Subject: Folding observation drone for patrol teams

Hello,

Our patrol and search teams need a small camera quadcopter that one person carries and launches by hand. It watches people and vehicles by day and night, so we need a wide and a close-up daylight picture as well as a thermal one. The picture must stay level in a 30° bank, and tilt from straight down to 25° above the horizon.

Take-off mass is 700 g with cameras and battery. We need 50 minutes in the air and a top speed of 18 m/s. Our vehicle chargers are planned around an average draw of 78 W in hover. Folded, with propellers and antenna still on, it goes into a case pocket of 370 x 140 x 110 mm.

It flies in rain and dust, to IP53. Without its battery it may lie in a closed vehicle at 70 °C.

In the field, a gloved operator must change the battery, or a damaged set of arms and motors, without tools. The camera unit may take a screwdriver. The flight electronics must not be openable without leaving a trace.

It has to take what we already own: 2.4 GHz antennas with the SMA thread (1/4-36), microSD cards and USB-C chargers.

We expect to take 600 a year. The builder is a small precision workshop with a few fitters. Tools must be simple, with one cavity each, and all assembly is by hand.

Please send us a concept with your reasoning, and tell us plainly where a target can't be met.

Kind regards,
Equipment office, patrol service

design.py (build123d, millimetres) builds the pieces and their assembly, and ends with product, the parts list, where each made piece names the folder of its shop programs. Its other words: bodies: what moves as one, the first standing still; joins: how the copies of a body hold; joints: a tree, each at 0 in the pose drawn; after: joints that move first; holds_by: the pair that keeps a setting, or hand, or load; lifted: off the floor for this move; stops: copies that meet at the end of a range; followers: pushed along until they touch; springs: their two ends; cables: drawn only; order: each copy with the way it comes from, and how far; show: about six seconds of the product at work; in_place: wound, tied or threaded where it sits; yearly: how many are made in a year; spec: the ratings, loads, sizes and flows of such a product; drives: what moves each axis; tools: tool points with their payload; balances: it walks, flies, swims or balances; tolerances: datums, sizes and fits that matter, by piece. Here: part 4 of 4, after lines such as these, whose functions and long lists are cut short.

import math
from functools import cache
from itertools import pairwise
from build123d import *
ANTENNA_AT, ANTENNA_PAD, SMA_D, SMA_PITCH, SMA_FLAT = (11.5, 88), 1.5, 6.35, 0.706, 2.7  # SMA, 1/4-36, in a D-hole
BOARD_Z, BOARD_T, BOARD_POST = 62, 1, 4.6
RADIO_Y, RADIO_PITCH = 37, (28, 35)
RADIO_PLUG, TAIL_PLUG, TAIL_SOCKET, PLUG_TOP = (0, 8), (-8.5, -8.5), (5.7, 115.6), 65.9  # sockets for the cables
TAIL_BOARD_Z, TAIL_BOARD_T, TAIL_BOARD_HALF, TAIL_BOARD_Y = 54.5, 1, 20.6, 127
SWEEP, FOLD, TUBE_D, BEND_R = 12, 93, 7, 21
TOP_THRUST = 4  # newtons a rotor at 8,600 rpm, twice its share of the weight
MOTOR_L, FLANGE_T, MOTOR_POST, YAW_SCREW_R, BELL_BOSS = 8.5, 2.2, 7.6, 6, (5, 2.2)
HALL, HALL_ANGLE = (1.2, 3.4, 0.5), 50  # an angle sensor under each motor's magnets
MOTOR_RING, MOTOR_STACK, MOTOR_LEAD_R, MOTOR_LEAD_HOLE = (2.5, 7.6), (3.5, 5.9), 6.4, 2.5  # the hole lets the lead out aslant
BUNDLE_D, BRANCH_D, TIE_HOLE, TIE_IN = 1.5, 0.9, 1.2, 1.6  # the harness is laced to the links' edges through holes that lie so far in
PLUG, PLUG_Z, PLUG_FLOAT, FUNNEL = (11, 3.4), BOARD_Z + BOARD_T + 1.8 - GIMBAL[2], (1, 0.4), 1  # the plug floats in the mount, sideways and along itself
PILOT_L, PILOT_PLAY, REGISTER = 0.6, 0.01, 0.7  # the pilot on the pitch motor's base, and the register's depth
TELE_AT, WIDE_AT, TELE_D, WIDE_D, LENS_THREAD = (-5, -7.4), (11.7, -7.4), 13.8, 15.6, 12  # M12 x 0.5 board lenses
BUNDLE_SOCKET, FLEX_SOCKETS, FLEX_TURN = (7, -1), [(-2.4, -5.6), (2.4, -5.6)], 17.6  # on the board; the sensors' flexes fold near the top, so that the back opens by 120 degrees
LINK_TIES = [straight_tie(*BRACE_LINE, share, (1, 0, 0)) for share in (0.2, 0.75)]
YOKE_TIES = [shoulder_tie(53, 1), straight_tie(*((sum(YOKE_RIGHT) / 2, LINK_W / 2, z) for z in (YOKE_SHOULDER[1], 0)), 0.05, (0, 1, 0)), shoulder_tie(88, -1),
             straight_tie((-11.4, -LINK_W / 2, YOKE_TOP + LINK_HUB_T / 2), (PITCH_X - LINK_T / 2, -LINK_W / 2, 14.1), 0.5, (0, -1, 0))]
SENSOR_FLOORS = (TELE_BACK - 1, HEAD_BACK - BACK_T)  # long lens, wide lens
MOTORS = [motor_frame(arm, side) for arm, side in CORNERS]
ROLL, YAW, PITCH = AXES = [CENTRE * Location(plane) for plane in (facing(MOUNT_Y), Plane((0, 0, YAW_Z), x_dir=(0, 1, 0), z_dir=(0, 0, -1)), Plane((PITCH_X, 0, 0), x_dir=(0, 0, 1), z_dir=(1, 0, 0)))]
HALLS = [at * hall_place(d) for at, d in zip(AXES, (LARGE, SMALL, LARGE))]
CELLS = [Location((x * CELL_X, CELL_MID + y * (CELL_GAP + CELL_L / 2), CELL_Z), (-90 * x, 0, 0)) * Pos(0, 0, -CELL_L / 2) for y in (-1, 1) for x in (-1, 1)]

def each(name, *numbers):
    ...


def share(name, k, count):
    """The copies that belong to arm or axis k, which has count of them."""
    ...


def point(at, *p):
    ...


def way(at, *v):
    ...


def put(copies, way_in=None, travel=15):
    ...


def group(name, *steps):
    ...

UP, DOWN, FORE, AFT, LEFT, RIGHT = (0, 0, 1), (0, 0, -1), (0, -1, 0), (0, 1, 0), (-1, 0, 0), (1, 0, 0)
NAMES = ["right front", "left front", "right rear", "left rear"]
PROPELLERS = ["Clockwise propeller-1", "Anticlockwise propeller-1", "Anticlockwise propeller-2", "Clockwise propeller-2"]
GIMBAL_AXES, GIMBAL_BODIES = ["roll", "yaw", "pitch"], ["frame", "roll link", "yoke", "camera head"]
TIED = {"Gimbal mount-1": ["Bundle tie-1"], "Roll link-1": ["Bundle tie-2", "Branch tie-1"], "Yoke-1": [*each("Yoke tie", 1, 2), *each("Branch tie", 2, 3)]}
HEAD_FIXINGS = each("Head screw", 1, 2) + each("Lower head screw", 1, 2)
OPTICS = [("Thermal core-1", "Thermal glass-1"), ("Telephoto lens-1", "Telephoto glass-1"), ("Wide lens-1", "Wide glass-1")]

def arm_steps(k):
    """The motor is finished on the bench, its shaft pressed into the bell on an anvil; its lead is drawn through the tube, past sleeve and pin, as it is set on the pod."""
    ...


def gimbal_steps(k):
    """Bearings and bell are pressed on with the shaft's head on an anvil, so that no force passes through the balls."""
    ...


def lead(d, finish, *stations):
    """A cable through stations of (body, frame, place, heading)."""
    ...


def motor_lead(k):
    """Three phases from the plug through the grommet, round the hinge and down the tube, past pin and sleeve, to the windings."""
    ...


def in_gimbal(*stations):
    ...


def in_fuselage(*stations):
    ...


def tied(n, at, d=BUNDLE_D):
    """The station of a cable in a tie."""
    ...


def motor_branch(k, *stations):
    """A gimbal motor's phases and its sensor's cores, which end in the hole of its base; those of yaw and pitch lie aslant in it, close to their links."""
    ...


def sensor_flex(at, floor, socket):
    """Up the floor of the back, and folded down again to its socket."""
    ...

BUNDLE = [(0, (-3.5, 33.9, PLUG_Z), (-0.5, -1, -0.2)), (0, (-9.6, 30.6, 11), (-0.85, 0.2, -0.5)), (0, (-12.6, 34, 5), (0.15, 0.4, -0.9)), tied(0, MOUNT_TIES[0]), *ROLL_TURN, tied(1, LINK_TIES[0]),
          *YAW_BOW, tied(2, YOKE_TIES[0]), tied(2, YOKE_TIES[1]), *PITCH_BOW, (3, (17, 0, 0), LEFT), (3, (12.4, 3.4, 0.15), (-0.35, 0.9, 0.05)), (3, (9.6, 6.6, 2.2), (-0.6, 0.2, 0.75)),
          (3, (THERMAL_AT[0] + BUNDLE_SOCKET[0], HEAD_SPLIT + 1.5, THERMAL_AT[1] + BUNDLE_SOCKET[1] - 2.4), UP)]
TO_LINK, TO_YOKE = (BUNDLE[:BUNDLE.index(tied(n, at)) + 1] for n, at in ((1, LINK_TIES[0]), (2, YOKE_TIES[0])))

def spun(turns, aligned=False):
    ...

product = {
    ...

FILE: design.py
    # Rails: VBAT, 12 to 16.8 V and 26 A peak, from the cells through the battery board's 30 A fuse, shunt and switches, which are closed only on the aircraft or a charger, and the lower contacts (35 A)
    #   to the drive board, and 1.7 A on through the upper contacts to the main board's three 5 V converters of 3 A each: one, which the button switches, gives 0.4 A to flight controller and tail board;
    #   the flight controller switches the other two, 1.3 A for computer and radio and 1.8 A for gimbal drivers and head board; 3.3 V 0.6 A from a regulator on each of main, head, tail and drive board.
    # Heat: computer and radio lie on the chassis, in the rotors' wash. Until the rotors are armed they are held to 3 W together, and a thermistor over the computer cuts their rail on the ground at 75 C.
    # Rotor motors: controllers U1 to U4 of the drive board, each with three gate drivers, six 12 A transistors and a shunt, read by an amplifier, that limits it to 6 A, by a keyed plug and three leads in each arm; no sensor, no brake.
    # Gimbal motors: drivers U5 to U7 of the main board, 1.3 A for 0.5 A a motor, by the gimbal plug and a branch of the bundle, which also takes 3.3 V to that motor's angle sensor and its two signals back.
    # Cameras (two data lanes each) and head inertial sensor: head board, by the bundle, each on a bus of its own. Receiver, flow camera, range finder and card (four bits): tail board, by the tail cable.
    # Radio: radio cable and antenna lead.
    # Stop: the button or a disarm command takes the supply from the rotors' controllers, which opens the four bridges, and pulling the battery isolates everything; on a lost signal the aircraft flies home and lands.
    # Each cable has several cores and is drawn as one round cord; the image sensors' leads are flat flexes; silicone beds the gimbal motors' leads in their bases
    "cables": [
        *[motor_lead(k) for k in range(4)],
        lead(BUNDLE_D, "black rubber", *in_gimbal(*BUNDLE)),
        motor_branch(0, (0, (0, 37.8, PLUG_Z - PLUG[1] / 2), DOWN), (0, (0, 38.3, 8.6), (0, -0.3, -0.95))),
        motor_branch(1, *TO_LINK, tied(1, LINK_TIES[1], BRANCH_D), (1, (6, 8, 34.3), (0, -1, 0.05))),
        motor_branch(2, *TO_YOKE, (2, (19.4, 5.6, 17.9), (-0.2, -0.3, -0.95)), (2, (17.6, -0.3, 15.4), (-0.2, -0.9, 0.35)), (2, (16.6, -5.4, 20), (-0.35, -0.2, 0.9)), tied(2, YOKE_TIES[2], BRANCH_D),
                     (2, (-9, -5.5, 24.3), LEFT), tied(2, YOKE_TIES[3], BRANCH_D), (2, (-22.3, -5.6, 11.5), (-0.2, -0.05, -1)), (2, (-22.8, -6.4, 3.5), DOWN)),
        *[lead(0.3, "copper", (GIMBAL_BODIES[k], AXES[k], (0, MOTOR_LEAD_R, FLANGE_T + 0.25), RIGHT), (GIMBAL_BODIES[k], HALLS[k], (0, HALL[1] / 2, 0.25), FORE)) for k in range(3)],
        *[sensor_flex(*camera) for camera in zip((TELE_AT, WIDE_AT), SENSOR_FLOORS, FLEX_SOCKETS)],
        lead(1.2, "black rubber", *in_fuselage(((*RADIO_PLUG, PLUG_TOP), UP), ((0, 13, 70.6), AFT), ((0, RADIO_Y - 18, 65.4), DOWN))),
        *[lead(1.5, "black rubber", *in_fuselage(((TAIL_PLUG[0] + x, TAIL_PLUG[1], PLUG_TOP), UP), ((x + TAIL_PLUG[0], -1, 72), AFT), ((x - 9, 30, 69.5), AFT), ((x - 8, 70, 67.5), (0.1, 1, -0.05)),
                                                 ((x + 4.6, 108.4, 65.5), (0.1, 1, 0)), ((TAIL_SOCKET[0] + x, TAIL_SOCKET[1], PLUG_TOP - BOARD_Z + TAIL_BOARD_Z), DOWN))) for x in (-2, 2)],
        # The antenna's lead is 130 long, so that it is plugged in with the shell beside the chassis
        lead(1.2, "black rubber", *in_fuselage(((6, RADIO_Y + 19.3, 64.8), AFT), ((8, 78, 62), AFT), ((0, 99, 61.5), LEFT), ((-8, 85, 62), FORE), ((3, 70, 65), (1, -0.1, 0.3)),
                                               ((ANTENNA_AT[0], ANTENNA_AT[1] - 5, 69.2), AFT))),
    ],
    "order": [
        *[step for k in range(3) for step in gimbal_steps(k)],
        *[group(pair[0][:-2].lower(), put(pair[0]), put(pair[1], FORE, 6)) for pair in OPTICS],
        group("head", put("Camera housing-1"), put("@pitch motor", LEFT, 6), put("@thermal core", AFT, 20), put("@telephoto lens", FORE), put("@wide lens", FORE), put("Head board-1", AFT, 5),
              put(each("Core screw", 1, 2, 3), AFT, 6)),
        group("back", put("Camera back-1"), put(each("Image sensor", 1, 2), FORE, 10)),
        group("roll arm", put("Roll link-1"), put("@roll motor", AFT, 6)),
        group("mount", put("Gimbal mount-1"), put(each("Damper", 1, 2, 3, 4), AFT, 6), put("Plug cushion-1", UP, 8), put(["Gimbal plug-1", "Plug seal-1"], UP, 8)),
        group("gimbal", put("Yoke-1"), put("@yaw motor", UP, 6), {**put("@head"), "path": [[PILOT_L + 0.05, 0, 0], [0, -30, 0]]}, put(each("Link screw", 5, 6), LEFT, 6),
              put(["Idle bearing outer ring-1", "Idle bearing inner ring-1"], RIGHT, 5), put("Trunnion-1", RIGHT, 9), put("Cable liner-1", RIGHT, 11), put("@back", AFT, 8), put(HEAD_FIXINGS, FORE, 26),
              put("@roll arm", AFT, 30), put(each("Link screw", 3, 4), UP, 6), put("@mount", AFT, 10), put(each("Link screw", 1, 2), AFT, 6),
              *({**put(ties), "in_place": "tied"} for ties in TIED.values())),

        *[step for k in range(4) for step in arm_steps(k)],
        group("drive board", put("Drive board-1"), put("Spring contacts-1", UP, 5), put("Spring contacts-2", DOWN, 5), put(each("Motor socket", 1, 2, 3, 4), UP, 5)),
        group("hub cover", put("Hub cover-1"), put(share("Deck magnet", 1, 4), UP, 6), put("Contact gasket-1", UP, 5), put(each("Light lens", 1, 2, 3, 4), DOWN, 8)),
        group("rotor set", put("Hub tray-1"), put(share("Magnet", 0, 4), DOWN, 6), put("Contact gasket-2", DOWN, 5),
              put(each("Hinge pin", 1, 2, 3, 4) + each("Stop pin", 1, 2, 3, 4), UP, 20), put(each("Thrust washer", 1, 3, 5, 7), UP, 22), *[put(f"@{name} arm", UP, 40) for name in NAMES],
              put(each("Thrust washer", 2, 4, 6, 8), UP, 10), put(each("Detent roller", 1, 2, 3, 4), UP, 20), put(each("Detent spring", 1, 2, 3, 4), UP, 20),
              put("@drive board", UP, 20), put(each("Motor plug", 1, 2), FORE, 4.5), put(each("Motor plug", 3, 4), AFT, 4.5), put(each("Grommet", 1, 2, 3, 4), UP, 8),
              put("@hub cover", UP), put(each("Hub screw", 1, 2, 3, 4) + each("Tapping screw", 4, 5, 6, 7), UP, 20), put("Keel-1", DOWN), put("Hub seal-1", RIGHT, 5)),

        *[group(f"cell {n}", put(f"Cell-{n}"), put(f"Cell ring-{n}", way(CELLS[n - 1], *UP), 5), *(put(f"{part}-{n}", AFT if n < 3 else FORE, 8) for part in ("Cell tab", "Cell spacer"))) for n in (1, 2, 3, 4)],
        group("front pair", put("@cell 1"), put("@cell 2", RIGHT, 8), put("Bridge strip-1", FORE, 8), put("Pole barrier-1", AFT, 5)),
        group("rear pair", put("@cell 3"), put("@cell 4", RIGHT, 8), put("Bridge strip-2", AFT, 8)),
        group("battery board", put("Battery board-1"), put("Battery contacts-1", UP, 5), put("USB socket-1", DOWN, 5), put("Cell barrier-1", DOWN, 5)),
        group("cells", put("@front pair"), put("@rear pair", AFT, 8), put("@battery board", UP, 8)),
        group("battery lid", put("Battery lid-1"), put(share("Magnet", 1, 4), UP, 6)),
        group("battery", put("Battery tub-1"), put("@cells", UP, 30), put("@battery lid", UP, 8)),

        group("main board", put("Main board-1"), put(["Computer-1", "Fuselage contacts-1"], DOWN, 5), put("Gimbal socket-1", UP, 5)),
        group("tail board", put("Tail board-1"), put(["Flow camera-1", "Range finder-1"], DOWN, 5), put(["Satellite receiver-1", "Card socket-1"], UP, 5)),
        group("tail", put("Tail cover-1"), put([*each("Sensor window", 1, 2), "Vent membrane-1"], UP, 18), put("@tail board", UP, 18), put(each("Tapping screw", 1, 2, 3), UP)),
        group("liner", put("Hood liner-1"), put(each("Insert", 1, 2), FORE, 64)),
        group("shell", put("Upper shell-1"), put("@liner", FORE, 70), put(["Button-1", "Antenna jack-1"], DOWN, 30), put("Jack nut-1", UP, 10)),
        put("Chassis-1"), put(share("Deck magnet", 0, 4), DOWN, 6), put(each("Thermal pad", 1, 2), UP, 8), put(["@main board"], UP, 8), put("Radio-1", UP, 8), put(each("Board screw", *range(1, 11)), UP, 10),
        # The fuselage is tested open, with gimbal, rotor set and antenna plugged in, and then bonded shut against tampering; later firmware reaches the flight controller through the computer
        put("@tail", AFT, 10), put("@shell", UP, 45), put("Card cover-1", LEFT, 5), put("@gimbal", FORE, 72), put(each("Mount screw", 1, 2), FORE, 64),
        put(["Antenna base-1", "Antenna whip-1"], UP, 10), put("@rotor set", DOWN, 50), put("@battery", DOWN, 30),
        *[step for k in range(4) for step in (put(PROPELLERS[k], way(MOTORS[k], *UP), 8), put(share("Propeller screw", k, 2), way(MOTORS[k], *UP), 8))],
    ],
    "show": [
        {"move": {**spun(2), "pitch": 25, "yaw": 18}, "seconds": 1, "steady": True},
        {"move": {**spun(5), "pitch": -30, "yaw": -18, "roll": 25}, "seconds": 1.2, "steady": True},
        {"move": {**spun(8), "pitch": -90, "yaw": 0, "roll": -25}, "seconds": 1.2, "steady": True},
        {"move": {**spun(10, True), "pitch": 0, "roll": 0}, "seconds": 1},
        {"move": {**{f"{name} fold": FOLD for name in NAMES}, "antenna": 90}, "seconds": 1.2},
        {"move": {**{f"{name} fold": 0 for name in NAMES}, "antenna": 0}, "seconds": 1},
    ],
    "spec": {"grams": 700, "volts": 14.4, "watts": 78, "ip": 53, "run_hours": 0.83,
             "loads": [{"on": f"Motor base-{k + 1}", "newtons": TOP_THRUST, "way": way(MOTORS[k], *UP), "at": point(MOTORS[k], 0, 0, 0)} for k in range(4)]},
}
